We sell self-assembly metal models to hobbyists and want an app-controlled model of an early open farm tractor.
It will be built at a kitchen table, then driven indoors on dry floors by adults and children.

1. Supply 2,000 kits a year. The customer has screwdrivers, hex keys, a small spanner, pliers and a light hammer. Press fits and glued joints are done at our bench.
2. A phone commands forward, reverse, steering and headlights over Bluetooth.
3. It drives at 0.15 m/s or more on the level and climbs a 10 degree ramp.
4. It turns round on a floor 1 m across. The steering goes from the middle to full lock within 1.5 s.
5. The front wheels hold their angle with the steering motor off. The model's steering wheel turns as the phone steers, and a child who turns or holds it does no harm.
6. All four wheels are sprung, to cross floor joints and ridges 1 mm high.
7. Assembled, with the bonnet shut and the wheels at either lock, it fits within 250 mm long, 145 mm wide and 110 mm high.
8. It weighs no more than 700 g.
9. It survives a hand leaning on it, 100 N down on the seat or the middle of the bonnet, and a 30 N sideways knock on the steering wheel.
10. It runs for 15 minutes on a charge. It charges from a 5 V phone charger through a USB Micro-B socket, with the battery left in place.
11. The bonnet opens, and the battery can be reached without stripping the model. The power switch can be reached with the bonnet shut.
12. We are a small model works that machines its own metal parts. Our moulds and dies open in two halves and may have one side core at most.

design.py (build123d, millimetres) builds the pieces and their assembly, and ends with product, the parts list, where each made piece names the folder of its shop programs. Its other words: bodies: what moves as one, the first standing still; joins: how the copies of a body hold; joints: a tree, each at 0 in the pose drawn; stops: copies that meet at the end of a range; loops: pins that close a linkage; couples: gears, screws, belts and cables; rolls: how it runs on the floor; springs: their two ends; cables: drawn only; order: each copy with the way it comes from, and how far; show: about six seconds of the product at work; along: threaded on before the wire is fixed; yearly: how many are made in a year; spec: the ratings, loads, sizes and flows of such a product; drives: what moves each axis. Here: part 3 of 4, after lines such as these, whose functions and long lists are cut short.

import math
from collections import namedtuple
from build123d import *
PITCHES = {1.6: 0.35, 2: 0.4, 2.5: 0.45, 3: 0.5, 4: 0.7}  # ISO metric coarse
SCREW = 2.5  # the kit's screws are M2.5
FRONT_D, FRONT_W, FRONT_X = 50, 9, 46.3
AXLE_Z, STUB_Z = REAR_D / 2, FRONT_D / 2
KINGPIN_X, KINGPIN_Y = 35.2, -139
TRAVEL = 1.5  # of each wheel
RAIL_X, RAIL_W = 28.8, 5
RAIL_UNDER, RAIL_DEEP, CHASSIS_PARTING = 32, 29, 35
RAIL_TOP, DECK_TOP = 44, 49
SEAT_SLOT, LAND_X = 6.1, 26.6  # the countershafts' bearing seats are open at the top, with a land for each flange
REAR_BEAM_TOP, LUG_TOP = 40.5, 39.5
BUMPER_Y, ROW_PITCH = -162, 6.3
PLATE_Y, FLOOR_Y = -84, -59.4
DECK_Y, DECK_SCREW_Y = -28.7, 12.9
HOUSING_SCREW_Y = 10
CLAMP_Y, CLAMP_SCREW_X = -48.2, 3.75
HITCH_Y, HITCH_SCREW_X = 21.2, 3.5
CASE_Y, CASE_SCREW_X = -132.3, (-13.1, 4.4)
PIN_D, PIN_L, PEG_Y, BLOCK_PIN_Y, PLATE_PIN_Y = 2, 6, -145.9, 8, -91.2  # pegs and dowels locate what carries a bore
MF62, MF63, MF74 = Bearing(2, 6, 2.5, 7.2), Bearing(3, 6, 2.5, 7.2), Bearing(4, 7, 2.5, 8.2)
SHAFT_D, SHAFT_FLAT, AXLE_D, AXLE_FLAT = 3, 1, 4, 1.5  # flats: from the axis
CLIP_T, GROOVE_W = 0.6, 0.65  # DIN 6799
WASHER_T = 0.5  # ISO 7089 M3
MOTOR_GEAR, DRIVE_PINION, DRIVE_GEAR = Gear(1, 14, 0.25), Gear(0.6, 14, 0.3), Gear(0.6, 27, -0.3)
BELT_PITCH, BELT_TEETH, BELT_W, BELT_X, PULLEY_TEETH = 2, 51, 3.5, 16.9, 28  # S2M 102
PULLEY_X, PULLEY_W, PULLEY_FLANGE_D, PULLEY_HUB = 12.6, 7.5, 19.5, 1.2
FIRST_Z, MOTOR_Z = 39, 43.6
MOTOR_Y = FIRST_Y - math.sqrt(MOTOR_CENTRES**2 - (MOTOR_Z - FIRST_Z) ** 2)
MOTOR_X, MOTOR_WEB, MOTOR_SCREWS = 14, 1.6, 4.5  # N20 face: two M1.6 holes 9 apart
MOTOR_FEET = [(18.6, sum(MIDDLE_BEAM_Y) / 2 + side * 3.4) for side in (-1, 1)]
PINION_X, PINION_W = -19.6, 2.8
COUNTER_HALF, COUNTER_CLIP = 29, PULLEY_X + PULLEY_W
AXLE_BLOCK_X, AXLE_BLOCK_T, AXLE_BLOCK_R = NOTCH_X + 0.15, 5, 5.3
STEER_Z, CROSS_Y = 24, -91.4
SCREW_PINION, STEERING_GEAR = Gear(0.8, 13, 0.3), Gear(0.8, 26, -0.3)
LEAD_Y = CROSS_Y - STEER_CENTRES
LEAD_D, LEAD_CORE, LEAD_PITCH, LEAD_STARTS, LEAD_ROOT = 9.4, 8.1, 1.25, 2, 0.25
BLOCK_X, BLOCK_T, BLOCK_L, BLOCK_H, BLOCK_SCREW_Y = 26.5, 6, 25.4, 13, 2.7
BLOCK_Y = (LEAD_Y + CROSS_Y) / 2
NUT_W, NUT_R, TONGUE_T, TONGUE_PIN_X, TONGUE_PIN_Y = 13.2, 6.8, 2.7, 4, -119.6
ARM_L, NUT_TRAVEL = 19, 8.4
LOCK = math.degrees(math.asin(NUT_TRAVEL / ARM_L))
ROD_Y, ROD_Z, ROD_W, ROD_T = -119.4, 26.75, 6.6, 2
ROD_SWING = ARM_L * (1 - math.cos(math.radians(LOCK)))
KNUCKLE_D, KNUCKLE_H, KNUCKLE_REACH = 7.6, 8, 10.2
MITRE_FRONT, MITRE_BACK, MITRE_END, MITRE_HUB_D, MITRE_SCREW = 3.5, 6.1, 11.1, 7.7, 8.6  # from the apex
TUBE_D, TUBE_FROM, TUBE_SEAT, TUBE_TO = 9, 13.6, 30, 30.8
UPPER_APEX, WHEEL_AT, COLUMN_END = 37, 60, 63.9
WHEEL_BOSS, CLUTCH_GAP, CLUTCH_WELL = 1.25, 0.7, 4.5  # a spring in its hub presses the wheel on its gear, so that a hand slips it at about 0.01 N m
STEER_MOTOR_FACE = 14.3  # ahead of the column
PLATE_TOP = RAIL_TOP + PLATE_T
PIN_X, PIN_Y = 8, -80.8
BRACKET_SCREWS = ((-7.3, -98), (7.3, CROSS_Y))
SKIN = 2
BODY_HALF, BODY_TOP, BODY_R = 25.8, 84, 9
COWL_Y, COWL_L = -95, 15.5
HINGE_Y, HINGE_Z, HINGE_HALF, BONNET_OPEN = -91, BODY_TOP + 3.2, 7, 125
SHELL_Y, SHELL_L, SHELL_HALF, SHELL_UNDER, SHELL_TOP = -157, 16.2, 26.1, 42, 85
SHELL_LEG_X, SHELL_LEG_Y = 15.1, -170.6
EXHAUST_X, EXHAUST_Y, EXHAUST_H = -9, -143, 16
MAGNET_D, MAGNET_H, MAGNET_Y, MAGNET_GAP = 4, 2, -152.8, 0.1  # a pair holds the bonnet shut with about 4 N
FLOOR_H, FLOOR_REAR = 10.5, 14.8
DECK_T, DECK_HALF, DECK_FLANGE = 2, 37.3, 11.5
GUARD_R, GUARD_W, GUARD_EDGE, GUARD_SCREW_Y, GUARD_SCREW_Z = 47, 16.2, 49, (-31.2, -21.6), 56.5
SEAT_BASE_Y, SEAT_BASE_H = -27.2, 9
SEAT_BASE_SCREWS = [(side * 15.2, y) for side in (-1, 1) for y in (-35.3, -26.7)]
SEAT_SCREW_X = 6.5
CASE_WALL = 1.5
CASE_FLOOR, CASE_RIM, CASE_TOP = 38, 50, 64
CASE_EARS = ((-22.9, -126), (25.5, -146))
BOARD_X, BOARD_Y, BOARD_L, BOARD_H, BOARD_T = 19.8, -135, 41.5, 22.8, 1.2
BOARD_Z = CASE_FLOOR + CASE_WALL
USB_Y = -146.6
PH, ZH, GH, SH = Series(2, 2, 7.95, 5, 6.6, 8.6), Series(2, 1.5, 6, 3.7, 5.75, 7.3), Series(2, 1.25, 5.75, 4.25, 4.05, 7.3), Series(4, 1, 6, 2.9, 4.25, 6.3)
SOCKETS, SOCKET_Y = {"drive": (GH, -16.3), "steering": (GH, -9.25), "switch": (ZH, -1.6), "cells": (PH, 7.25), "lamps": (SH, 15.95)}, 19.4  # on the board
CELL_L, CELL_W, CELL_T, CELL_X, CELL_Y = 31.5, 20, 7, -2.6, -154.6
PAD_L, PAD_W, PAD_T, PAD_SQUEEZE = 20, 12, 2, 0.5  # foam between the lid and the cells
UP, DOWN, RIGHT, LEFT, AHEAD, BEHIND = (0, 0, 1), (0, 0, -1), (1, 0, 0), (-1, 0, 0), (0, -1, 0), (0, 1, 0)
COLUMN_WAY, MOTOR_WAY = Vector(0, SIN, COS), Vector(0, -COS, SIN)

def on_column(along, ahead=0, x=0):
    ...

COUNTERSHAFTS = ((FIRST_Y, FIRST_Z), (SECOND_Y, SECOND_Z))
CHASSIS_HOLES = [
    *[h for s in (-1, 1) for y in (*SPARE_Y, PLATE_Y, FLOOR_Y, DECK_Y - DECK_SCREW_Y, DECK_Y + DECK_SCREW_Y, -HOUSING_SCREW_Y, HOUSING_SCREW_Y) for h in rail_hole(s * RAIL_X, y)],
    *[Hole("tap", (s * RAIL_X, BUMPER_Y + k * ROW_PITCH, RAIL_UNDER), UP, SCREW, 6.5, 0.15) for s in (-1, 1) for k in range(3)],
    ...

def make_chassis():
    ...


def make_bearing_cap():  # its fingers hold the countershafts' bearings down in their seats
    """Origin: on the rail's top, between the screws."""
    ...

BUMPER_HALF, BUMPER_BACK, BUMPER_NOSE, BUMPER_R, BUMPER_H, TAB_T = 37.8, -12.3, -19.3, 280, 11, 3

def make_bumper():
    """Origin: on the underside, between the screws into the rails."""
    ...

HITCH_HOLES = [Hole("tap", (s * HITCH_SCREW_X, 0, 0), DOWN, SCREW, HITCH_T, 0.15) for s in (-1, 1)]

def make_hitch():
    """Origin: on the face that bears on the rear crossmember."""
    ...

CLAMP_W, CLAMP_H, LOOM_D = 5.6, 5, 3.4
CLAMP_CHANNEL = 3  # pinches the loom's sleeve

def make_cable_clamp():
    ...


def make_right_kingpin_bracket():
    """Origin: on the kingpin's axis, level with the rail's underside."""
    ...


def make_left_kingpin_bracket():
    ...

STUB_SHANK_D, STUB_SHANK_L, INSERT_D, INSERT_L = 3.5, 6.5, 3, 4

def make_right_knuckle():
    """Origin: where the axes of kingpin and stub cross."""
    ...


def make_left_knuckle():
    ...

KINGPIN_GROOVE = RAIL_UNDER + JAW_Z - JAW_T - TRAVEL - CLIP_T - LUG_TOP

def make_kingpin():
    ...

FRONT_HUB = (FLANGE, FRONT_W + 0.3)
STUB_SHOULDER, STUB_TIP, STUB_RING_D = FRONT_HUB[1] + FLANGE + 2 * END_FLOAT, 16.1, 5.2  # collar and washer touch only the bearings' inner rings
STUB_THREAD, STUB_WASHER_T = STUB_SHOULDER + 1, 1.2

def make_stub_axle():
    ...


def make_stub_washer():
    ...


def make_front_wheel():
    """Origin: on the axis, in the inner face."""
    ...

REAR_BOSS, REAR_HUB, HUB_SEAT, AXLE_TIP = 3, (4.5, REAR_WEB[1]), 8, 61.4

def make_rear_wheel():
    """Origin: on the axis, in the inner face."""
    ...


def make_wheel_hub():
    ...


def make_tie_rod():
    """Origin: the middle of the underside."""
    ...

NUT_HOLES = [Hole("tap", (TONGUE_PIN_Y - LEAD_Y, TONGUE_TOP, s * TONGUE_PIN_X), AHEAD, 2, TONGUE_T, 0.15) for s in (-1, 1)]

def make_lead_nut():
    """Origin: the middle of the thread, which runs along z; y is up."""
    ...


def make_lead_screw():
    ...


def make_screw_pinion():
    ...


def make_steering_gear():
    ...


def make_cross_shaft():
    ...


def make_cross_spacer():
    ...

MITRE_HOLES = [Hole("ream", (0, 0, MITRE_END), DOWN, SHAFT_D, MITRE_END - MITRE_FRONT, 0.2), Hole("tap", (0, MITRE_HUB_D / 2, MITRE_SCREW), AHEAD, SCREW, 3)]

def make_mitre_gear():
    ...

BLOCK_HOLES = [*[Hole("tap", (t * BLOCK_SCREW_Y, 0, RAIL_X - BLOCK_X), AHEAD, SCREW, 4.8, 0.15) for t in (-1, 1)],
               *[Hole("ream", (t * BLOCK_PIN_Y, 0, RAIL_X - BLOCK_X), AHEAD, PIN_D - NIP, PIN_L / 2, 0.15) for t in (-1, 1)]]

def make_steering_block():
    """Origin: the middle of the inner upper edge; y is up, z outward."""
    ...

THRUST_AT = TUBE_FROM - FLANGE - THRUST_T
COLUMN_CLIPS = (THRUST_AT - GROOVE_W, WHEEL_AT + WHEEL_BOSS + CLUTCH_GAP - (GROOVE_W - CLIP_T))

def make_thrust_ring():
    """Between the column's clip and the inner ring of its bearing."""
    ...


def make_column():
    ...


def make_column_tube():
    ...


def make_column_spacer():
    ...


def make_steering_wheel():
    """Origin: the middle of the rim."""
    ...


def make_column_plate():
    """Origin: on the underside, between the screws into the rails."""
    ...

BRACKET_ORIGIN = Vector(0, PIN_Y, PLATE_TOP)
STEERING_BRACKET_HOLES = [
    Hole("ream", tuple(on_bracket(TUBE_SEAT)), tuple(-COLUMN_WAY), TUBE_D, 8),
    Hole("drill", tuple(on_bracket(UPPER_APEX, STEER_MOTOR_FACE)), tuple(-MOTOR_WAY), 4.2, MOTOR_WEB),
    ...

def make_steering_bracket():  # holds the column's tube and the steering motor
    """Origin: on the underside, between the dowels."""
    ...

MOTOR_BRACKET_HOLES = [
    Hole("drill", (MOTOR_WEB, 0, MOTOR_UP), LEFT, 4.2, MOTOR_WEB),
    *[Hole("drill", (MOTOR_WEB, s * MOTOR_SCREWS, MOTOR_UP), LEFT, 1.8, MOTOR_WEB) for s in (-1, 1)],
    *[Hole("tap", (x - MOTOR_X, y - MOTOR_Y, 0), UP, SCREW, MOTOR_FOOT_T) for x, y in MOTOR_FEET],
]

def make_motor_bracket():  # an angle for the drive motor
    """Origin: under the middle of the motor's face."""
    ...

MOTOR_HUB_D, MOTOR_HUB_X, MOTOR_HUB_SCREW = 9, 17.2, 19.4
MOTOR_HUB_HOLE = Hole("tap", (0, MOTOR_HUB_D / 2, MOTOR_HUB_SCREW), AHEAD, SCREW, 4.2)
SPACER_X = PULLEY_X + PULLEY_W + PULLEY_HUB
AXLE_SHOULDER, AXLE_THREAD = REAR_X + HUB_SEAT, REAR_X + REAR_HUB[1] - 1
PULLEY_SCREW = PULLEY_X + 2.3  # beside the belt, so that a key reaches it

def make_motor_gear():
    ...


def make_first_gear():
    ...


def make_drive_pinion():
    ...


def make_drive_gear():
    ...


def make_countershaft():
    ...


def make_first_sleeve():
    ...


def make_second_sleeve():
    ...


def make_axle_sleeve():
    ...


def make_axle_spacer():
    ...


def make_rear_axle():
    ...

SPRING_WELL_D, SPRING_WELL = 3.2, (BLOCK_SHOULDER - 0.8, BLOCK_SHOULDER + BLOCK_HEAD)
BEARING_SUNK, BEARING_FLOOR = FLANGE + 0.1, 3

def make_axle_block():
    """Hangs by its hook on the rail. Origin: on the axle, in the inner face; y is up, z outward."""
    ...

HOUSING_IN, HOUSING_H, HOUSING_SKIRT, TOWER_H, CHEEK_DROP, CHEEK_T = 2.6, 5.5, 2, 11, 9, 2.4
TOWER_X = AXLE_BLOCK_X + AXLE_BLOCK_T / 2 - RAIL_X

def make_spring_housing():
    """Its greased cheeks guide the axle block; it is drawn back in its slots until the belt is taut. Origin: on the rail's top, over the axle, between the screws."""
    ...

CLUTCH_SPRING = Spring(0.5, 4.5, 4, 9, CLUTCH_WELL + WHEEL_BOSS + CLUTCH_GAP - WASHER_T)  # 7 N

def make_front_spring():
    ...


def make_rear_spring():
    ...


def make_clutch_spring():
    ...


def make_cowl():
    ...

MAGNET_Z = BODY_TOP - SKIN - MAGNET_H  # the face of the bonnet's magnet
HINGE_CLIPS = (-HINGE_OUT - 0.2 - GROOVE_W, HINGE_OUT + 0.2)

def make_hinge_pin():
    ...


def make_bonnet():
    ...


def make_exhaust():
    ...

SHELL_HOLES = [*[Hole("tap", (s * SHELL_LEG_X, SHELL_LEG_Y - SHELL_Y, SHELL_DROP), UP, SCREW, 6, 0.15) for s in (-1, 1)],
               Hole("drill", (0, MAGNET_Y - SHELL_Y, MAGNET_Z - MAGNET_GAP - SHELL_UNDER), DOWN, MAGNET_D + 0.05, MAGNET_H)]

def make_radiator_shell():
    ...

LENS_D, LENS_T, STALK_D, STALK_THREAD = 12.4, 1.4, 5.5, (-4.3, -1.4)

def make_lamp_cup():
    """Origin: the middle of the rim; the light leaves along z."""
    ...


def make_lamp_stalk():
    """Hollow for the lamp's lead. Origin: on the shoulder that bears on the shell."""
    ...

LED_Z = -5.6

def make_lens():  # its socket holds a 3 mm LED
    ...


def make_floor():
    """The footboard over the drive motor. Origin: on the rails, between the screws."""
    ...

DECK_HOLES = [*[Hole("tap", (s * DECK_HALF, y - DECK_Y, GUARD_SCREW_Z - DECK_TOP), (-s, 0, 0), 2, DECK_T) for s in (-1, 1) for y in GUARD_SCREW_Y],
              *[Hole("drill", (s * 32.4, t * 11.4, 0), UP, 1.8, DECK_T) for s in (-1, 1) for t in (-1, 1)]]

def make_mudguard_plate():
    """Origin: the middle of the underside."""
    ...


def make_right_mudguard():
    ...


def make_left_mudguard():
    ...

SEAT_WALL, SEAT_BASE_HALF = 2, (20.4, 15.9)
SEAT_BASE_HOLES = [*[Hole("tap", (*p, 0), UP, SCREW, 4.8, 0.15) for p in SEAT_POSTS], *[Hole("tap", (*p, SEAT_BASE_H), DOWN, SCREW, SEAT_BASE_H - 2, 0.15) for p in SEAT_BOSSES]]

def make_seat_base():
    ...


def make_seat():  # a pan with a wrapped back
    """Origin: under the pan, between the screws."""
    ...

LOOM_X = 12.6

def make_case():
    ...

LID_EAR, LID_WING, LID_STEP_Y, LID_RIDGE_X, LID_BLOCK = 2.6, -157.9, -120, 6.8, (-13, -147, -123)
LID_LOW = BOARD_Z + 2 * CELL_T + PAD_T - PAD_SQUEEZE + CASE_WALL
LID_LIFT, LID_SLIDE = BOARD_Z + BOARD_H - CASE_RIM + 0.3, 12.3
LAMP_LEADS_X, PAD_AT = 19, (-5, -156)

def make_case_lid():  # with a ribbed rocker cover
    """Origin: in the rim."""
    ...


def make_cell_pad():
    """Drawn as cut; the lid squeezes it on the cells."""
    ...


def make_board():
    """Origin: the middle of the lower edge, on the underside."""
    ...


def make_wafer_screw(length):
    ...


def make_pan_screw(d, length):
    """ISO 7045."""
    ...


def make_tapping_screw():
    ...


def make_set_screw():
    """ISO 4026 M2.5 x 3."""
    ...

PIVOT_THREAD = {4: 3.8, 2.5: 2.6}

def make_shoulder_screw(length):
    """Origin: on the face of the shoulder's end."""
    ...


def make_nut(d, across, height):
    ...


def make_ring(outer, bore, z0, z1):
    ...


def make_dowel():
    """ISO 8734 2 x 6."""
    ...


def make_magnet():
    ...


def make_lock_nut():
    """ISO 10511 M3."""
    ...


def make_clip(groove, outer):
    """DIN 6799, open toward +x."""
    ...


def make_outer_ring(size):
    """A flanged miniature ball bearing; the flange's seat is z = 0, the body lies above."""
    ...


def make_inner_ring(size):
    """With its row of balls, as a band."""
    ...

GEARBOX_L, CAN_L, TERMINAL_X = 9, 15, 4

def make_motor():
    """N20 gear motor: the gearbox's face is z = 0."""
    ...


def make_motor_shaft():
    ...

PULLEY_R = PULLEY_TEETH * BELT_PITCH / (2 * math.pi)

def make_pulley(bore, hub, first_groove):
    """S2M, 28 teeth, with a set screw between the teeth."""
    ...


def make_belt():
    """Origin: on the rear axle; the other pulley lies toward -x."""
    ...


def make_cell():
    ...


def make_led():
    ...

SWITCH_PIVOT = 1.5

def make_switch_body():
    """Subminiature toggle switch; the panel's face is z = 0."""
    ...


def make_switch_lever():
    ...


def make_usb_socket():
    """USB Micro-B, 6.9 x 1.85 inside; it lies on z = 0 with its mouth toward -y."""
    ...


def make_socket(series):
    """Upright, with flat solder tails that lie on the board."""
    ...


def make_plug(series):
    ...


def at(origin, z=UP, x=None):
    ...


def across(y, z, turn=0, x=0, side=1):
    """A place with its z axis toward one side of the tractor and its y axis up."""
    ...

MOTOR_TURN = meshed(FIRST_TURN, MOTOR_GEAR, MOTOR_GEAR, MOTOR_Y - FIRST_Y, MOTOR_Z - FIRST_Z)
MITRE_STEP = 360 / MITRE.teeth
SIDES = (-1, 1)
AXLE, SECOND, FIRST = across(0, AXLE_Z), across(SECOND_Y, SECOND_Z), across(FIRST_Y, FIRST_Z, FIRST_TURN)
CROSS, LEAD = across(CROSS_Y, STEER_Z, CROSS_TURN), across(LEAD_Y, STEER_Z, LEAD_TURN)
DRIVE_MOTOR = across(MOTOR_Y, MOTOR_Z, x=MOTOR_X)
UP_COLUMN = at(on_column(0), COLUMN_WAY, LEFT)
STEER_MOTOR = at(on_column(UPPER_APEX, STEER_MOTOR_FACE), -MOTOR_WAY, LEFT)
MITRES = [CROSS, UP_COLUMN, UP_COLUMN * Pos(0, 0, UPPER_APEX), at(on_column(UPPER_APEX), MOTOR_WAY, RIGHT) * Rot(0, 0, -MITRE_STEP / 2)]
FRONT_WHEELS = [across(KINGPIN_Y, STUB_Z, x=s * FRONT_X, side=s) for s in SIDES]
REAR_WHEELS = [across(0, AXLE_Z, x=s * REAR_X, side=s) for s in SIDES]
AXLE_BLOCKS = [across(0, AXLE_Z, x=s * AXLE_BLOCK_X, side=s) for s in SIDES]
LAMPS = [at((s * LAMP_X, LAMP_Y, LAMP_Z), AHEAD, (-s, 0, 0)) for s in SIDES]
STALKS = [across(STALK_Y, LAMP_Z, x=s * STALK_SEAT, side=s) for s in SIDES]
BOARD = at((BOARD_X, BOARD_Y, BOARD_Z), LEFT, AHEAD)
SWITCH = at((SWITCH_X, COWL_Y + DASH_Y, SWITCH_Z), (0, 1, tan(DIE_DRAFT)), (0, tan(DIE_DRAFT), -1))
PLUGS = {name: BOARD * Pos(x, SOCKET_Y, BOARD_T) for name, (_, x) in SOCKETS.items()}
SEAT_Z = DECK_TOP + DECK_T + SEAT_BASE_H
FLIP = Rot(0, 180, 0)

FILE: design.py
SMALL_BEARINGS = [
    *[across(y, z, x=s * LAND_X, side=s) for (y, z), s in zip(COUNTERSHAFTS, (1, -1))],
    *[across(y, STEER_Z, x=s * BLOCK_X, side=s) for y in (LEAD_Y, CROSS_Y) for s in SIDES],
    UP_COLUMN * Pos(0, 0, TUBE_FROM), UP_COLUMN * Pos(0, 0, TUBE_TO) * FLIP,
]
JOURNAL_BEARINGS = [across(y, z, x=s * LAND_X, side=s) for (y, z), s in zip(COUNTERSHAFTS, (-1, 1))]
LARGE_BEARINGS = [*[p * Pos(0, 0, BEARING_SUNK) for p in AXLE_BLOCKS], *[p * q for p in FRONT_WHEELS for q in (Pos(0, 0, FRONT_HUB[0]), Pos(0, 0, FRONT_HUB[1]) * FLIP)]]
SMALL_CLIPS = [*[p * Pos(0, 0, COUNTER_CLIP) * Rot(0, 0, 90) for p in (FIRST * FLIP, SECOND)], *[UP_COLUMN * Pos(0, 0, z + GROOVE_W - CLIP_T) * Rot(0, 0, 90) for z in COLUMN_CLIPS],
               *[across(HINGE_Y, HINGE_Z, -90, x + 0.025) for x in HINGE_CLIPS]]
DOWELS = [*[Pos(s * PIN_X, PIN_Y, RAIL_TOP) for s in SIDES], *[Pos(s * RAIL_X, BLOCK_Y + t * BLOCK_PIN_Y, RAIL_UNDER - PIN_L / 2) for s in SIDES for t in SIDES],
          *[Pos(s * RAIL_X, PLATE_PIN_Y, PLATE_TOP - PIN_L) for s in SIDES]]
SET_SCREWS = [*[p * at((0, SHAFT_FLAT + 3, MITRE_SCREW), BEHIND) for p in MITRES], SECOND * at((0, SHAFT_FLAT + 3, PULLEY_SCREW), BEHIND), AXLE * at((0, AXLE_FLAT + 3, PULLEY_SCREW), BEHIND),
              across(MOTOR_Y, MOTOR_Z, MOTOR_TURN) * at((0, SHAFT_FLAT + 3, MOTOR_HUB_SCREW), BEHIND)]

# Each screw: what it holds, the middle of its head's bearing face, and the way from which it comes.
SCREWS = {
    "Screw 6": [
        *[("motor bracket", (x, y, RAIL_UNDER), DOWN) for x, y in MOTOR_FEET],
        *[("steering bracket", (x, y, RAIL_TOP), DOWN) for x, y in BRACKET_SCREWS],
        *[("seat base", (x, y, DECK_TOP), DOWN) for x, y in SEAT_BASE_SCREWS],
        *[("seat", (s * SEAT_SCREW_X, SEAT_BASE_Y, SEAT_Z + SEAT_WALL), UP) for s in SIDES]],
    "Screw 8": [
        *[("bumper", (s * RAIL_X, BUMPER_Y, RAIL_UNDER - TAB_T), DOWN) for s in SIDES],
        *[("shell", (s * SHELL_LEG_X, SHELL_LEG_Y, RAIL_UNDER - TAB_T), DOWN) for s in SIDES],
        *[("kingpin brackets", (s * RAIL_X, BUMPER_Y + k * ROW_PITCH, RAIL_UNDER - TAB_T), DOWN) for s in SIDES for k in (1, 2)],
        *[("clamp", (s * CLAMP_SCREW_X, CLAMP_Y, RAIL_UNDER - CLAMP_H), DOWN) for s in SIDES],
        *[("hitch", (s * HITCH_SCREW_X, HITCH_Y, REAR_BEAM_TOP), UP) for s in SIDES]],
    "Screw 10": [
        *[("housings", (s * RAIL_X, t * HOUSING_SCREW_Y, RAIL_TOP + HOUSING_H), UP) for s in SIDES for t in SIDES],
        *[("cowl", (s * RAIL_X, PLATE_Y, PLATE_TOP + SKIN), UP) for s in SIDES]],
    "Screw 12": [("deck", (s * RAIL_X, DECK_Y + t * DECK_SCREW_Y, DECK_TOP + DECK_T), UP) for s in SIDES for t in SIDES],
    "Screw 16": [
        *[("blocks", (s * RAIL_X, BLOCK_Y + t * BLOCK_SCREW_Y, RAIL_TOP), UP) for s in SIDES for t in SIDES],
        *[("floor", (s * RAIL_X, FLOOR_Y, RAIL_TOP + FLOOR_H), UP) for s in SIDES]],
    "Small screw": [
        *[("case", (x, CASE_Y, CHASSIS_PARTING + CASE_WALL), UP) for x in CASE_SCREW_X],
        *[(name, (s * (DECK_HALF + SKIN), y, GUARD_SCREW_Z), (s, 0, 0)) for s, name in zip(SIDES, ("left mudguard", "right mudguard")) for y in GUARD_SCREW_Y]],
    "Motor screw": [
        *[("drive motor", (MOTOR_X + MOTOR_WEB, MOTOR_Y + t * MOTOR_SCREWS, MOTOR_Z), RIGHT) for t in SIDES],
        *[("steering motor", tuple(on_column(UPPER_APEX, STEER_MOTOR_FACE - MOTOR_WEB, s * MOTOR_SCREWS)), tuple(-MOTOR_WAY)) for s in SIDES]],
    "Tapping screw": [("lid", (x, y, CASE_RIM + LID_EAR), UP) for x, y in CASE_EARS],
}


def screws(name, shape):
    return [at(place, way) * shape for _, place, way in SCREWS[name]]


def copies(shape, places):
    return [place * shape for place in places]


if __name__ == "__main__":
    assembly = Compound(children=[
        Location() * make_chassis(),  # Chassis-1
        Pos(0, BUMPER_Y, RAIL_UNDER - TAB_T) * make_bumper(),  # Bumper-1
        Pos(0, HITCH_Y, CHASSIS_PARTING) * make_hitch(),  # Hitch-1
        Pos(0, CLAMP_Y, RAIL_UNDER) * make_cable_clamp(),  # Cable clamp-1
        Pos(-KINGPIN_X, KINGPIN_Y, RAIL_UNDER) * make_left_kingpin_bracket(),  # Left kingpin bracket-1
        Pos(KINGPIN_X, KINGPIN_Y, RAIL_UNDER) * make_right_kingpin_bracket(),  # Right kingpin bracket-1
        Pos(-KINGPIN_X, KINGPIN_Y, STUB_Z) * make_left_knuckle(),  # Left knuckle-1
        Pos(KINGPIN_X, KINGPIN_Y, STUB_Z) * make_right_knuckle(),  # Right knuckle-1
        *copies(make_kingpin(), [Pos(s * KINGPIN_X, KINGPIN_Y, LUG_TOP) for s in SIDES]),  # Kingpin
        *copies(make_clip(3.2, 7), [Pos(s * KINGPIN_X, KINGPIN_Y, LUG_TOP + KINGPIN_GROOVE) * Rot(0, 0, -90) for s in SIDES]),  # Kingpin clip
        *copies(make_front_spring(), [Pos(s * KINGPIN_X, KINGPIN_Y, STUB_Z + KNUCKLE_H / 2) for s in SIDES]),  # Front spring
        *copies(make_ring(INSERT_D, 2, -INSERT_L, 0), [Pos(s * KINGPIN_X, KINGPIN_Y + ARM_L, STUB_Z) for s in SIDES]),  # Insert
        *copies(make_stub_axle(), FRONT_WHEELS),  # Stub axle
        *copies(make_front_wheel(), FRONT_WHEELS),  # Front wheel
        *copies(make_rear_wheel(), REAR_WHEELS),  # Rear wheel
        *copies(make_wheel_hub(), REAR_WHEELS),  # Wheel hub
        *copies(make_stub_washer(), [p * Pos(0, 0, STUB_SHOULDER) for p in FRONT_WHEELS]),  # Stub washer
        *copies(make_ring(7, 3.2, 0, WASHER_T), [*[p * Pos(0, 0, REAR_HUB[1]) for p in REAR_WHEELS], UP_COLUMN * Pos(0, 0, WHEEL_AT - CLUTCH_WELL + CLUTCH_SPRING.fitted)]),  # Washer
        *copies(make_nut(3, 5.5, 2.4), [*[p * Pos(0, 0, STUB_SHOULDER + STUB_WASHER_T) for p in FRONT_WHEELS], at((EXHAUST_X, EXHAUST_Y, BODY_TOP - SKIN), DOWN)]),  # Nut
        *copies(make_lock_nut(), [p * Pos(0, 0, REAR_HUB[1] + WASHER_T) for p in REAR_WHEELS]),  # Lock nut
        Pos(0, ROD_Y, ROD_Z) * make_tie_rod(),  # Tie rod-1
        *copies(make_shoulder_screw(4), [Pos(s * KINGPIN_X, KINGPIN_Y + ARM_L, STUB_Z) for s in SIDES]),  # Pivot screw
        *copies(make_shoulder_screw(2.5), [Pos(s * TONGUE_PIN_X, TONGUE_PIN_Y, ROD_Z) for s in SIDES]),  # Tongue screw
        across(LEAD_Y, STEER_Z) * make_lead_nut(),  # Lead nut-1
        LEAD * make_lead_screw(),  # Lead screw-1
        LEAD * make_screw_pinion(),  # Screw pinion-1
        CROSS * make_cross_shaft(),  # Cross shaft-1
        CROSS * make_cross_spacer(),  # Cross spacer-1
        CROSS * make_steering_gear(),  # Steering gear-1
        *copies(make_mitre_gear(), MITRES),  # Mitre gear
        *copies(make_steering_block(), [across(BLOCK_Y, RAIL_UNDER, x=s * BLOCK_X, side=s) for s in SIDES]),  # Steering block
        Pos(0, PLATE_Y, RAIL_TOP) * make_column_plate(),  # Column plate-1
        Pos(BRACKET_ORIGIN) * make_steering_bracket(),  # Steering bracket-1
        *copies(make_dowel(), DOWELS),  # Dowel
        UP_COLUMN * make_column_tube(),  # Column tube-1
        UP_COLUMN * make_column(),  # Column-1
        UP_COLUMN * make_column_spacer(),  # Column spacer-1
        UP_COLUMN * Pos(0, 0, THRUST_AT) * make_thrust_ring(),  # Thrust ring-1
        UP_COLUMN * Pos(0, 0, WHEEL_AT) * make_steering_wheel(),  # Steering wheel-1
        UP_COLUMN * Pos(0, 0, WHEEL_AT - CLUTCH_WELL) * make_clutch_spring(),  # Clutch spring-1
        STEER_MOTOR * make_motor(),  # Steering motor-1
        STEER_MOTOR * Rot(0, 0, MITRE_STEP / 2) * make_motor_shaft(),  # Steering motor shaft-1
        DRIVE_MOTOR * make_motor(),  # Drive motor-1
        DRIVE_MOTOR * Rot(0, 0, MOTOR_TURN) * make_motor_shaft(),  # Drive motor shaft-1

        Pos(MOTOR_X, MOTOR_Y, CHASSIS_PARTING) * make_motor_bracket(),  # Motor bracket-1
        across(MOTOR_Y, MOTOR_Z, MOTOR_TURN) * make_motor_gear(),  # Motor gear-1
        *copies(make_countershaft(), [FIRST * FLIP, SECOND]),  # Countershaft
        FIRST * make_first_gear(),  # First gear-1
        FIRST * make_first_sleeve(),  # First sleeve-1
        FIRST * make_drive_pinion(),  # Drive pinion-1
        SECOND * make_drive_gear(),  # Drive gear-1
        SECOND * make_second_sleeve(),  # Second sleeve-1
        SECOND * make_pulley(SHAFT_D, 0, 180 / PULLEY_TEETH),  # Countershaft pulley-1
        AXLE * make_pulley(AXLE_D, PULLEY_HUB, 0),  # Axle pulley-1
        AXLE * Pos(0, 0, BELT_X) * make_belt(),  # Belt-1
        AXLE * make_rear_axle(),  # Rear axle-1
        AXLE * make_axle_sleeve(),  # Axle sleeve-1
        *copies(make_axle_spacer(), [across(0, AXLE_Z, x=s * SPACER_X, side=s) for s in SIDES]),  # Axle spacer
        *copies(make_axle_block(), AXLE_BLOCKS),  # Axle block
        *copies(make_rear_spring(), [Pos(s * (RAIL_X + TOWER_X), 0, AXLE_Z + SPRING_WELL[0]) for s in SIDES]),  # Rear spring
        *copies(make_spring_housing(), [at((s * RAIL_X, 0, RAIL_TOP), UP, (s, 0, 0)) for s in SIDES]),  # Spring housing
        *copies(make_bearing_cap(), [Pos(s * RAIL_X, DECK_Y, RAIL_TOP) for s in SIDES]),  # Bearing cap
        *copies(make_outer_ring(MF62), JOURNAL_BEARINGS),  # Journal bearing outer
        *copies(make_inner_ring(MF62), JOURNAL_BEARINGS),  # Journal bearing inner
        *copies(make_outer_ring(MF63), SMALL_BEARINGS),  # Shaft bearing outer
        *copies(make_inner_ring(MF63), SMALL_BEARINGS),  # Shaft bearing inner
        *copies(make_outer_ring(MF74), LARGE_BEARINGS),  # Wheel bearing outer
        *copies(make_inner_ring(MF74), LARGE_BEARINGS),  # Wheel bearing inner
        *copies(make_clip(2.3, 6), SMALL_CLIPS),  # Shaft clip
        *copies(make_set_screw(), SET_SCREWS),  # Set screw
        Pos(0, COWL_Y, PLATE_TOP) * make_cowl(),  # Cowl-1
        Pos(0, HINGE_Y, HINGE_Z) * make_bonnet(),  # Bonnet-1
        across(HINGE_Y, HINGE_Z) * make_hinge_pin(),  # Hinge pin-1
        Pos(EXHAUST_X, EXHAUST_Y, BODY_TOP) * make_exhaust(),  # Exhaust-1
        Pos(0, SHELL_Y, SHELL_UNDER) * make_radiator_shell(),  # Radiator shell-1
        *copies(make_magnet(), [Pos(0, MAGNET_Y, z) for z in (MAGNET_Z, MAGNET_Z - MAGNET_GAP - MAGNET_H)]),  # Magnet
        *copies(make_lamp_cup(), LAMPS),  # Lamp cup
        *copies(make_lens(), LAMPS),  # Lens
        *copies(make_led(), [p * Pos(0, 0, LED_Z) * Rot(0, 0, 90) for p in LAMPS]),  # LED
        *copies(make_lamp_stalk(), STALKS),  # Lamp stalk
        *copies(make_nut(4, 7, 2), [p * Pos(0, 0, -SKIN + 0.25) * FLIP * Rot(0, 0, 30) for p in STALKS]),  # Lamp nut
        Pos(0, FLOOR_Y, RAIL_TOP) * make_floor(),  # Floor-1
        Pos(0, DECK_Y, DECK_TOP) * make_mudguard_plate(),  # Mudguard plate-1
        across(0, AXLE_Z, x=-DECK_HALF, side=-1) * make_left_mudguard(),  # Left mudguard-1
        across(0, AXLE_Z, x=DECK_HALF) * make_right_mudguard(),  # Right mudguard-1
        Pos(0, SEAT_BASE_Y, DECK_TOP + DECK_T) * make_seat_base(),  # Seat base-1
        Pos(0, SEAT_BASE_Y, SEAT_Z) * make_seat(),  # Seat-1
        Pos(0, CASE_Y, CHASSIS_PARTING) * make_case(),  # Case-1
        Pos(0, CASE_Y, CASE_RIM) * make_case_lid(),  # Case lid-1
        BOARD * make_board(),  # Board-1
        BOARD * Pos(BOARD_Y - USB_Y, -0.7, BOARD_T) * make_usb_socket(),  # USB socket-1
        PLUGS["cells"] * make_socket(PH),  # Socket-1
        PLUGS["cells"] * make_plug(PH),  # Plug-1
        PLUGS["switch"] * make_socket(ZH),  # Switch socket-1
        PLUGS["switch"] * make_plug(ZH),  # Switch plug-1
        PLUGS["lamps"] * make_socket(SH),  # Lamp socket-1
        PLUGS["lamps"] * make_plug(SH),  # Lamp plug-1
        *copies(make_socket(GH), [PLUGS["drive"], PLUGS["steering"]]),  # Motor socket
        *copies(make_plug(GH), [PLUGS["drive"], PLUGS["steering"]]),  # Motor plug
        *copies(make_cell(), [Pos(CELL_X, CELL_Y, BOARD_Z + k * CELL_T) for k in range(2)]),  # Cell
        Pos(*PAD_AT, LID_LOW - CASE_WALL - PAD_T) * make_cell_pad(),  # Cell pad-1
        SWITCH * make_switch_body(),  # Switch-1
        SWITCH * Pos(0, 0, SWITCH_PIVOT) * Rot(0, -12, 0) * make_switch_lever(),  # Switch lever-1
        SWITCH * make_nut(5, 7, 1.5),  # Switch nut-1
        *screws("Screw 6", make_wafer_screw(6)),  # Screw 6
        *screws("Screw 8", make_wafer_screw(8)),  # Screw 8
        *screws("Screw 10", make_wafer_screw(10)),  # Screw 10
        *screws("Screw 12", make_wafer_screw(12)),  # Screw 12
        *screws("Screw 16", make_wafer_screw(16)),  # Screw 16
        *screws("Small screw", make_pan_screw(2, 4)),  # Small screw
        *screws("Motor screw", make_pan_screw(1.6, 3)),  # Motor screw
        *screws("Tapping screw", make_tapping_screw()),  # Tapping screw
    ])


# ---------------------------------------------------------------- product

# The die castings' alloy takes no bright anodising, so they are painted
BLACK_PAINT, RED_PAINT, PLASTIC, STEEL = "#232327 paint", "#c8202c paint", "#1d1d20 plastic", "stainless steel"
BLACK, BLUE, SILVER = "#232327 anodised aluminium", "#1aa7d6 anodised aluminium", "aluminium"
CAST, BAR, SHEET, STAINLESS, NYLON = "aluminium A380", "aluminium 6061-T6", "aluminium 5052-H32", "stainless steel 303", "PA6-GF30"
MADE = {
    (CAST, BLACK_PAINT): ["Chassis", "Seat base", "Seat"],
    (CAST, RED_PAINT): ["Cowl", "Bonnet", "Radiator shell", "Left mudguard", "Right mudguard"],
    (NYLON, PLASTIC): ["Bumper", "Left kingpin bracket", "Right kingpin bracket", "Front wheel", "Rear wheel", "Left knuckle", "Right knuckle", "Axle block", "Spring housing", "Bearing cap",
                       "Cable clamp", "Steering wheel"],
    ("ABS", PLASTIC): ["Floor", "Case", "Case lid"],
    ("foam", "black rubber"): ["Cell pad"],
    ("acetal (POM)", PLASTIC): ["Screw pinion"],
    ("PC", "clear"): ["Lens"],
    (BAR, BLACK): ["Hitch", "Steering block", "Steering bracket", "Motor bracket", "Column tube", "Lamp cup", "Lamp stalk"],
    (BAR, BLUE): ["Lead screw", "Cross spacer", "Motor gear", "First gear", "Drive pinion", "Axle spacer"],
    (BAR, SILVER): ["Lead nut", "Steering gear", "Exhaust"],
    (SHEET, SILVER): ["Tie rod"],
    (SHEET, BLACK): ["Column plate", "Mudguard plate"],
    (STAINLESS, STEEL): ["Kingpin", "Stub axle", "Stub washer", "Cross shaft", "Thrust ring", "Countershaft", "Drive gear", "Rear axle", "Wheel hub", "Hinge pin"],  # cold-drawn bar, 400 MPa proof stress
    ("stainless steel 420", STEEL): ["Column"],
    ("stainless steel 316", STEEL): ["Mitre gear"],
    ("stainless steel 304", STEEL): ["First sleeve", "Second sleeve", "Axle sleeve", "Column spacer", "Front spring", "Rear spring", "Clutch spring"],
    ("FR4", "green plastic"): ["Board"],
}


def thread(d, start, end, male=False, pitch=None):
    return {"male": male, "d": d, "pitch": pitch or PITCHES[d], "from": list(start), "to": list(end)}


def on_axis(d, z0, z1, male=True, pitch=None):
    return thread(d, (0, 0, z0), (0, 0, z1), male, pitch)


def tapped(holes):
    return [thread(h.d, h.at, Vector(h.at) + Vector(h.along) * h.depth) for h in holes if h.kind == "tap"]


def bought(name, finish, material, grams, *threads, **more):
    return {"bought": name, "finish": finish, "material": material, "grams": grams, **({"threads": list(threads)} if threads else {}), **more}


def gear_motor(name):
    sold = "micro metal gear motor N20, 3 V 0.6 A, 100 rpm"
    holes = [thread(1.6, (s * MOTOR_SCREWS, 0, 0), (s * MOTOR_SCREWS, 0, -1.5)) for s in SIDES]
    return {name: bought(sold, "zinc steel", "steel", 8.5, *holes), f"{name} shaft": bought(sold, STEEL, "steel", 1.5)}


def pulley(bore):
    hole = thread(SCREW, (0, bore / 2, PULLEY_SCREW), (0, PULLEY_R - 1.1, PULLEY_SCREW))
    return bought(f"timing pulley S2M, {PULLEY_TEETH} teeth, bore {bore}", "#5a5652 anodised aluminium", "aluminium", 4.8, hole)


PIECES = {name: {"folder": name.lower().replace(" ", "_"), "material": material, "finish": finish} for (material, finish), names in MADE.items() for name in names}
for name, threads in {
    "Chassis": tapped(CHASSIS_HOLES), "Hitch": tapped(HITCH_HOLES), "Steering block": tapped(BLOCK_HOLES), "Steering bracket": tapped(STEERING_BRACKET_HOLES),
    "Motor bracket": tapped(MOTOR_BRACKET_HOLES), "Radiator shell": tapped(SHELL_HOLES), "Mudguard plate": tapped(DECK_HOLES), "Mitre gear": tapped(MITRE_HOLES),
    "Lead nut": tapped(NUT_HOLES), "Motor gear": tapped([MOTOR_HUB_HOLE]), "Stub axle": [on_axis(3, STUB_THREAD, STUB_TIP)], "Rear axle": [on_axis(3, s * AXLE_THREAD, s * AXLE_TIP) for s in SIDES],
    "Exhaust": [on_axis(3, -5.5, -1)], "Lamp stalk": [on_axis(4, *STALK_THREAD)], "Seat base": tapped(SEAT_BASE_HOLES),
}.items():
    PIECES[name]["threads"] = threads
# Set screws, shoulder screws, motor screws and the plain nuts go in with medium thread-locker.
TOGGLE = "subminiature toggle switch SPST, 3 A"
PIECES |= {
    **gear_motor("Drive motor"), **gear_motor("Steering motor"),
    "Countershaft pulley": pulley(SHAFT_D), "Axle pulley": pulley(AXLE_D),
    "Belt": bought(f"timing belt S2M {BELT_TEETH * BELT_PITCH}, {BELT_W} wide", "black rubber", "rubber", 0.4, flexible=True),
    "Journal bearing outer": bought("flanged ball bearing MF62ZZ 2x6x2.5", STEEL, "steel", 0.3), "Journal bearing inner": bought("flanged ball bearing MF62ZZ 2x6x2.5", STEEL, "steel", 0.08),
    "Shaft bearing outer": bought("flanged ball bearing MF63ZZ 3x6x2.5", STEEL, "steel", 0.22), "Shaft bearing inner": bought("flanged ball bearing MF63ZZ 3x6x2.5", STEEL, "steel", 0.12),
    "Wheel bearing outer": bought("flanged ball bearing MF74ZZ 4x7x2.5", STEEL, "steel", 0.26), "Wheel bearing inner": bought("flanged ball bearing MF74ZZ 4x7x2.5", STEEL, "steel", 0.14),
    "Kingpin clip": {"bought": "DIN6799 3.2", "finish": STEEL}, "Shaft clip": {"bought": "DIN6799 2.3", "finish": STEEL}, "Insert": {"bought": "INSERT M2x4"}, "Washer": {"bought": "ISO7089 M3"},
    "Nut": {"bought": "ISO4032 M3"}, "Lamp nut": {"bought": "ISO4035 M4"}, "Lock nut": {"bought": "ISO10511 M3"}, "Magnet": {"bought": "MAGNET 4x2"},
    "Dowel": bought("dowel pin ISO 8734 2 x 6, hardened", STEEL, "steel", 0.15),
    "Set screw": {"bought": "ISO4026 M2.5x3"}, "Small screw": {"bought": "ISO7045 M2x4"}, "Motor screw": {"bought": "ISO7045 M1.6x3"}, "Tapping screw": {"bought": "TAPPING 2.2x8"},
    **{f"Screw {n}": bought(f"wafer head screw M2.5x{n}, cross recess", STEEL, "stainless steel", round(0.18 + 0.031 * n, 2), on_axis(SCREW, 0, -n)) for n in (6, 8, 10, 12, 16)},
    **{name: bought(f"shoulder screw 3x{n} M2", STEEL, "stainless steel", 0.2 + 0.05 * n, on_axis(2, 0, -PIVOT_THREAD[n])) for name, n in (("Pivot screw", 4), ("Tongue screw", 2.5))},
    "LED": {"bought": "LED 3", "finish": "clear"},
    "Cell": bought("lithium polymer cell 702030, 3.7 V 400 mAh 5C, with a protection board that has its own thermistor", "#2e2b29 plastic", "aluminium", 8.5),
    "USB socket": bought("USB Micro-B receptacle", STEEL, "stainless steel", 0.25),
    **{name: bought(f"JST {sold}", "white plastic", "PA6", grams) for name, sold, grams in (
        ("Socket", "B2B-PH-SM4-TB header, 2 A", 0.3), ("Plug", "PHR-2 plug, 2 A", 0.1), ("Switch socket", "B2B-ZR-SM4-TF header, 1 A", 0.14), ("Switch plug", "ZHR-2 plug, 1 A", 0.05),
        ("Motor socket", "BM02B-GHS-TBT header, 1 A", 0.12), ("Motor plug", "GHR-02V-S plug, 1 A", 0.05), ("Lamp socket", "BM04B-SRSS-TB header, 1 A", 0.09), ("Lamp plug", "SHR-04V-S plug, 1 A", 0.04))},
    "Switch": bought(TOGGLE, STEEL, "steel", 2, on_axis(5, -SKIN, 2.8, pitch=0.5)), "Switch lever": bought(TOGGLE, "chrome", "brass", 0.3),
    "Switch nut": bought("panel nut M5x0.5", STEEL, "brass", 0.3, on_axis(5, 0, 1.5, False, 0.5)),
}


def named(piece, *numbers):
    return [f"{piece}-{n}" for n in numbers or [1]]


def one_each(*pieces):
    return [f"{piece}-1" for piece in pieces]


def hinge(name, place, axis=RIGHT, on="frame", **more):
    return {"name": name, "type": "hinge", "on": on, "moves": name, "at": list(place), "axis": list(axis), **more}


def slide(name, place, axis, span, on="frame", **more):
    return {**hinge(name, place, axis, on, range=list(span), **more), "type": "slide"}


def geared(follows, drive, ratio, between, **more):
    return {"follows": follows, "drive": drive, "ratio": ratio, "between": between, **more}


HANDS = (("left", -1, 1), ("right", 1, 2))  # name, side, copy
ON_COUNTERSHAFT = ("Countershaft", "Shaft clip", "Shaft bearing inner", "Journal bearing inner")
BODIES = {
    "frame": ["Chassis-1"],
    "rear axle": [*one_each("Rear axle", "Axle pulley", "Axle sleeve"), *[c for piece in ("Axle spacer", "Rear wheel", "Wheel hub", "Washer", "Lock nut", "Wheel bearing inner") for c in named(piece, 1, 2)], "Set screw-6"],
    "second countershaft": [*one_each("Drive gear", "Second sleeve", "Countershaft pulley"), "Set screw-5", *[f"{piece}-2" for piece in ON_COUNTERSHAFT]],
    "first countershaft": one_each("First gear", "First sleeve", "Drive pinion", *ON_COUNTERSHAFT),
    "drive motor": [*one_each("Drive motor shaft", "Motor gear"), "Set screw-7"],
    "steering motor": ["Steering motor shaft-1", "Mitre gear-4", "Set screw-4"],
    "steering column": [*one_each("Column", "Column spacer", "Thrust ring"), "Washer-3", *named("Mitre gear", 2, 3), *named("Set screw", 2, 3), *named("Shaft clip", 3, 4), *named("Shaft bearing inner", 7, 8)],
    "steering wheel": ["Steering wheel-1"],
    "cross shaft": [*one_each("Cross shaft", "Cross spacer", "Steering gear", "Mitre gear", "Set screw"), *named("Shaft bearing inner", 5, 6)],
    "lead screw": [*one_each("Lead screw", "Screw pinion"), *named("Shaft bearing inner", 3, 4)],
    "lead nut": ["Lead nut-1", *named("Tongue screw", 1, 2)],
    "tie rod": ["Tie rod-1"],
    "bonnet": ["Bonnet-1", "Exhaust-1", "Nut-3", "Magnet-1"],
    "switch": ["Switch lever-1"],
}
for hand, s, n in HANDS:
    BODIES |= {
        f"{hand} axle block": [f"Axle block-{n}", f"Wheel bearing outer-{n}"],
        f"{hand} kingpin": [f"Kingpin-{n}", f"Kingpin clip-{n}"],
        f"{hand} knuckle": [f"{hand.title()} knuckle-1", *[f"{piece}-{n}" for piece in ("Insert", "Stub axle", "Pivot screw", "Stub washer", "Nut")], *named("Wheel bearing inner", 2 * n + 1, 2 * n + 2)],
        f"{hand} front wheel": [f"Front wheel-{n}", *named("Wheel bearing outer", 2 * n + 1, 2 * n + 2)],
    }

LEAD_GAIN = STEERING_GEAR.teeth / SCREW_PINION.teeth
NUT_FEED = LEAD_PITCH * LEAD_STARTS / 360
COLUMN_TURN = NUT_TRAVEL / NUT_FEED / LEAD_GAIN
DRIVE_RATIO = DRIVE_GEAR.teeth / DRIVE_PINION.teeth

JOINTS = [
    *[slide(f"{hand} axle block", (s * AXLE_BLOCK_X, 0, AXLE_Z), UP, (0, TRAVEL)) for hand, s, n in HANDS],
    hinge("rear axle", AXLE.position, on="left axle block"),  # one wheel can also rise alone, as the blocks rock in their play
    hinge("second countershaft", SECOND.position), hinge("first countershaft", FIRST.position), hinge("drive motor", DRIVE_MOTOR.position),
    hinge("steering column", on_column(TUBE_FROM), COLUMN_WAY, range=[-COLUMN_TURN, COLUMN_TURN]),
    hinge("steering wheel", on_column(WHEEL_AT), COLUMN_WAY, "steering column", holds_by=one_each("Clutch spring", "Steering wheel")),
    hinge("steering motor", STEER_MOTOR.position, MOTOR_WAY), hinge("cross shaft", CROSS.position), hinge("lead screw", LEAD.position),
    slide("lead nut", LEAD.position, RIGHT, (-NUT_TRAVEL, NUT_TRAVEL)),
    slide("tie rod", (0, ROD_Y, ROD_Z), AHEAD, (0, ROD_SWING), on="lead nut"),
    *[slide(f"{hand} kingpin", (s * KINGPIN_X, KINGPIN_Y, STUB_Z), UP, (0, TRAVEL)) for hand, s, n in HANDS],  # it is also free to turn
    *[hinge(f"{hand} knuckle", (s * KINGPIN_X, KINGPIN_Y, STUB_Z), UP, f"{hand} kingpin", range=[-LOCK, LOCK]) for hand, s, n in HANDS],
    *[hinge(f"{hand} front wheel", (s * FRONT_X, KINGPIN_Y, STUB_Z), on=f"{hand} knuckle") for hand, s, n in HANDS],
    hinge("bonnet", (0, HINGE_Y, HINGE_Z), LEFT, range=[0, BONNET_OPEN], holds_by="hand"),
    hinge("switch", (SWITCH * Pos(0, 0, SWITCH_PIVOT)).position, RIGHT, range=[-24, 0], holds_by=["Switch lever-1", "Switch-1"]),
]

HEADERS = [*one_each("Socket", "Switch socket", "Lamp socket"), *named("Motor socket", 1, 2)]
HOUSINGS = [*one_each("Plug", "Switch plug", "Lamp plug"), *named("Motor plug", 1, 2)]
JOINS = [
    # Every bearing is also shut in by its flange; those of the countershafts are nipped between rail and cap by the deck's screws.
    *[[f"Shaft bearing outer-{k}", seat, "press"] for k, seat in enumerate([*named("Steering block", 1, 2, 1, 2), *["Column tube-1"] * 2], 3)],
    *[[f"Wheel bearing outer-{k}", seat, "press"] for k, seat in enumerate([*named("Axle block", 1, 2), *named("Front wheel", 1, 1, 2, 2)], 1)],
    ["Screw pinion-1", "Lead screw-1", "press"],
    # These are knurled and pushed in hot
    *[[f"{piece}-{n}", f"{hand.title()} knuckle-1", "press"] for hand, s, n in HANDS for piece in ("Insert", "Stub axle")],
    *[[f"Wheel hub-{n}", f"Rear wheel-{n}", "press"] for n in (1, 2)],
    *[[f"Lamp stalk-{n}", f"Lamp cup-{n}", "glue"] for n in (1, 2)], ["Column tube-1", "Steering bracket-1", "glue"],  # retaining compound
    *[[f"{a}-{n}", f"{b}-{n}", "glue"] for n in (1, 2) for a, b in (("Lens", "Lamp cup"), ("LED", "Lens"))],  # clear silicone
    ["Magnet-1", "Bonnet-1", "glue"], ["Magnet-2", "Radiator shell-1", "glue"],  # epoxy
    *[[f"Kingpin clip-{n}", f"Kingpin-{n}", "snap"] for n in (1, 2)],
    *[[f"Shaft clip-{k}", rod, "snap"] for k, rod in enumerate([*named("Countershaft", 1, 2), *named("Column", 1, 1), *named("Hinge pin", 1, 1)], 1)],
    # Dowels 7 and 8 are loose, and shut in under the cowl's feet.
    *[[f"Dowel-{k}", seat, "press"] for k, seat in enumerate([*named("Steering bracket", 1, 1), *named("Steering block", 1, 1, 2, 2)], 1)],
    *[[part, "Board-1", "solder"] for part in ("USB socket-1", *HEADERS)],
    *[[plug, socket, "press"] for plug, socket in zip(HOUSINGS, HEADERS)],  # held by their contacts and a friction latch
    ["Cell-1", "Case-1", "glue"], ["Cell-2", "Cell-1", "glue"],  # thin tape on one face, which peels off
    ["Cell pad-1", "Case lid-1", "glue"],  # self-adhesive
]


def put(copies, way=UP, travel=40, **more):
    return {"put": [copies] if isinstance(copies, str) else copies, "from": list(way), "travel": travel, **more}


def group(name, first, *steps):
    return {"group": name, "steps": [{"put": [first] if isinstance(first, str) else first}, *steps]}


def driven(purpose):
    """The steps that drive the screws of one job."""
    return [put(f"{size}-{k}", way, 25) for size, rows in SCREWS.items() for k, (job, _, way) in enumerate(rows, 1) if job == purpose]


def bearing(kind, n, way, travel=12):
    return put([f"{kind} bearing outer-{n}", f"{kind} bearing inner-{n}"], way, travel)


def set_screw(n):
    return put(f"Set screw-{n}", SET_SCREWS[n - 1].z_axis.direction, 12)


def clip(n):
    return put(f"Shaft clip-{n}", -SMALL_CLIPS[n - 1].x_axis.direction, 12)


def front_corner(hand, s, n):
    out, knuckle = (s, 0, 0), f"{hand.title()} knuckle-1"
    return [
        group(f"{hand} knuckle", knuckle, put(f"Insert-{n}", UP, 10), put(f"Stub axle-{n}", out, 20)),
        put(f"@{hand} knuckle", out), put(f"Front spring-{n}", out, 25), put(f"Kingpin-{n}"), put(f"Kingpin clip-{n}", BEHIND, 10), put(f"Pivot screw-{n}", UP, 25),
    ]


def rear_corner(hand, s, n):
    return [
        group(f"{hand} axle block", f"Axle block-{n}", bearing("Wheel", n, (-s, 0, 0))),
        put(f"@{hand} axle block", (s, 0, 0)), put(f"Rear spring-{n}", UP, 15), put(f"Spring housing-{n}", UP, 25),
    ]


def lamp(hand, s, n):
    return [
        group(f"{hand} lens", f"Lens-{n}", put(f"LED-{n}", BEHIND, 15)),
        group(f"{hand} lamp", f"Lamp cup-{n}", put(f"Lamp stalk-{n}", (-s, 0, 0), 12), put(f"@{hand} lens", AHEAD, 15)),
    ]


def wheels(hand, s, n):
    out = (s, 0, 0)
    return [
        group(f"{hand} front wheel", f"Front wheel-{n}", bearing("Wheel", 2 * n + 1, (-s, 0, 0)), bearing("Wheel", 2 * n + 2, out)),
        put(f"@{hand} front wheel", out, 25), put(f"Stub washer-{n}", out, 15), put(f"Nut-{n}", out, 15),
        group(f"{hand} rear wheel", f"Rear wheel-{n}", put(f"Wheel hub-{n}", out, 15)),
        put(f"@{hand} rear wheel", out, 25), put(f"Washer-{n}", out, 15), put(f"Lock nut-{n}", out, 15),
    ]


def both(steps):
    return [step for hand in HANDS for step in steps(*hand)]


ORDER = [
    {"put": ["Chassis-1"]},
    put("Hitch-1", DOWN), *driven("hitch"),
    # Each shaft is stacked on the bench, and then lowered into the open seats of the rails.
    group("first shaft", "Countershaft-1", *[put(c, RIGHT, 60) for c in one_each("Drive pinion", "First sleeve", "First gear")], bearing("Shaft", 1, RIGHT), bearing("Journal", 1, LEFT)),
    put("@first shaft"),
    group("second shaft", "Countershaft-2", clip(2), put("Countershaft pulley-1", LEFT, 60), set_screw(5), *[put(c, LEFT, 60) for c in one_each("Second sleeve", "Drive gear")],
          bearing("Shaft", 2, LEFT), bearing("Journal", 2, RIGHT)),
    group("axle", "Rear axle-1", put("Axle pulley-1", RIGHT, 60), set_screw(6), put("Axle spacer-2", RIGHT, 50), put("Axle sleeve-1", LEFT, 80), put("Axle spacer-1", LEFT, 50)),
    group("belt drive", "@axle", put("@second shaft", AHEAD, 25), {"put": ["Belt-1"], "in_place": "threaded"}),  # the belt is slipped over the ends of both shafts
    put("@belt drive", aside={"Drive pinion-1": [-PINION_W - 0.4, 0, 0]}), clip(1),  # the pinion slides into mesh, and its clip keeps it there
    *both(rear_corner), *driven("housings"),
    group("drive unit", one_each("Drive motor", "Drive motor shaft"), put("Motor bracket-1", RIGHT, 15), *driven("drive motor"), put("Motor gear-1", RIGHT, 15), set_screw(7)),
    {"put": ["@drive unit"], "path": [[0, -3, 1], [0, 0, 30]]}, *driven("motor bracket"),
    put(named("Bearing cap", 1, 2), UP, 15),
    group("deck", "Mudguard plate-1", put("Seat base-1", UP, 20), *driven("seat base"), put("Seat-1", UP, 20), *driven("seat")),
    put("@deck"), *driven("deck"), put("Floor-1"), *driven("floor"),
    group("screw", "Lead screw-1", put("Lead nut-1", RIGHT, 40, lead=LEAD_PITCH * LEAD_STARTS, at=list(LEAD.position)), put("Screw pinion-1", LEFT, 15)),
    group("cross", "Cross shaft-1", put("Steering gear-1", LEFT, 15), put("Mitre gear-1", RIGHT), set_screw(1), put("Cross spacer-1", RIGHT, 25)),
    group("right block", "Steering block-2", put(named("Dowel", 5, 6), UP, 10), bearing("Shaft", 4, LEFT), bearing("Shaft", 6, LEFT)),
    group("steering box", "Steering block-1", put(named("Dowel", 3, 4), UP, 10), bearing("Shaft", 3, RIGHT), bearing("Shaft", 5, RIGHT),
          put("@cross", RIGHT, 20), put("@screw", RIGHT, 70), put("@right block", RIGHT, 20), put("Tie rod-1", UP, 15), put(named("Tongue screw", 1, 2), UP, 15)),
    put("@steering box", DOWN), *driven("blocks"),
    put(one_each("Left kingpin bracket", "Right kingpin bracket"), DOWN), *driven("kingpin brackets"), *both(front_corner),
    group("column unit", "Steering bracket-1", put(named("Dowel", 1, 2), DOWN, 12), put("Column plate-1", DOWN, 15), *driven("steering bracket"),
          put("Column tube-1", COLUMN_WAY), bearing("Shaft", 7, -COLUMN_WAY), bearing("Shaft", 8, COLUMN_WAY, 25),
          put(one_each("Steering motor", "Steering motor shaft"), MOTOR_WAY, 25), *driven("steering motor"), put("Mitre gear-4", -MOTOR_WAY, 25), set_screw(4),
          put("Column-1", COLUMN_WAY, 60), put("Thrust ring-1", -COLUMN_WAY, 15), clip(3), put("Column spacer-1", COLUMN_WAY, 35), put("Mitre gear-3", COLUMN_WAY, 30), set_screw(3),
          put("Mitre gear-2", -COLUMN_WAY, 15), set_screw(2)),
    {"put": ["@column unit"], "path": [list(COLUMN_WAY * 2.8), [0, -7, 2], [0, 0, 40]]}, put(named("Dowel", 7, 8), UP, 12),
    put("Case-1"), *driven("case"), put("Cell-1", UP, 25), put("Cell-2", UP, 25),
    group("board", "Board-1", put(["USB socket-1", *HEADERS], LEFT, 12)),
    put("@board"),
    group("cowl", "Cowl-1", put(one_each("Switch", "Switch lever"), -SWITCH.z_axis.direction, 25), put("Switch nut-1", SWITCH.z_axis.direction, 15)),
    put("@cowl", UP, 60), *driven("cowl"),
    put("Cable clamp-1", DOWN), *driven("clamp"),  # the model is turned over only when the cowl shuts in the loose dowels
    put("Steering wheel-1", COLUMN_WAY, 25), put("Clutch spring-1", COLUMN_WAY, 15), put("Washer-3", COLUMN_WAY, 10), clip(4),
    *[step for hand, s, n in HANDS for step in (put(f"{hand.title()} mudguard-1", (s, 0, 0)), *driven(f"{hand} mudguard"))],
    *both(lamp),
    # A lamp comes wired, with its nut on its lead; the lead is laid in through the shell's slot.
    group("nose", "Radiator shell-1", put("Magnet-2", UP, 10), *[step for hand, s, n in HANDS for step in (put(f"@{hand} lamp", (s, 0, 0), 15), put(f"Lamp nut-{n}", (-s, 0, 0), 12))],
          put("Bumper-1", DOWN, 20), *driven("shell")),
    put("@nose", AHEAD), *driven("bumper"),
    put(HOUSINGS, LEFT, 15),
    group("lid", "Case lid-1", put("Cell pad-1", DOWN, 15)),
    {"put": ["@lid"], "path": [[0, 0, LID_LIFT], [0, LID_SLIDE, 0], [75, 0, 0]]}, *driven("lid"),
    group("bonnet", "Bonnet-1", put("Magnet-1", DOWN, 30), put("Exhaust-1", UP, 15), put("Nut-3", DOWN, 30)),
    put("@bonnet"), put("Hinge pin-1", LEFT), clip(5), clip(6),
    *both(wheels),
]


def cable(d, finish, *points):
    points = [Vector(p) for p in points]
    ways = [(points[min(k + 1, len(points) - 1)] - points[max(k - 1, 0)]).normalized() for k in range(len(points))]
    return {"d": d, "finish": finish, "through": [["frame", list(p), list(w)] for p, w in zip(points, ways)]}


def lead(plug, pole, d, colour, *points):
    """A wire from one pole of a plug on the board; the poles are counted in half pitches from the middle."""
    series = SOCKETS[plug][0]
    start = (PLUGS[plug] * Pos(pole * series.pitch / 2, 0, series.mated)).position
    return cable(d, f"{colour} plastic", start, start + Vector(-1.3, 0, -0.4), *points)


def terminal(motor, pole):
    return (motor * Pos(pole * TERMINAL_X, 0, -GEARBOX_L - CAN_L - 2.8)).position


LOOM = [(LOOM_X, -116, 42.2), (LOOM_X, -111, 42.2), (19.5, -102, 38.5), (21.5, -93.7, 37), (24.1, -84, 32.3), (25.8, -76.5, 29.4), (23.5, -69.5, 29.5), (17, -65, 29.8),
        (7.7, -60.5, 29.8), (0.8, -55.5, 30.1), (0, CLAMP_Y - CLAMP_SCREW_X, RAIL_UNDER - CLAMP_CHANNEL / 2), (0, CLAMP_Y + CLAMP_SCREW_X, RAIL_UNDER - CLAMP_CHANNEL / 2), (-2, -40, 30.6)]

LAMP_WAYS = {1: [(19.6, -163, 58), (18.6, -163.5, 65)], -1: [(17, -168.8, 54.5), (8, -169.2, 57), (-9, -169.2, 66), (-16.5, -165.5, 70.5)]}
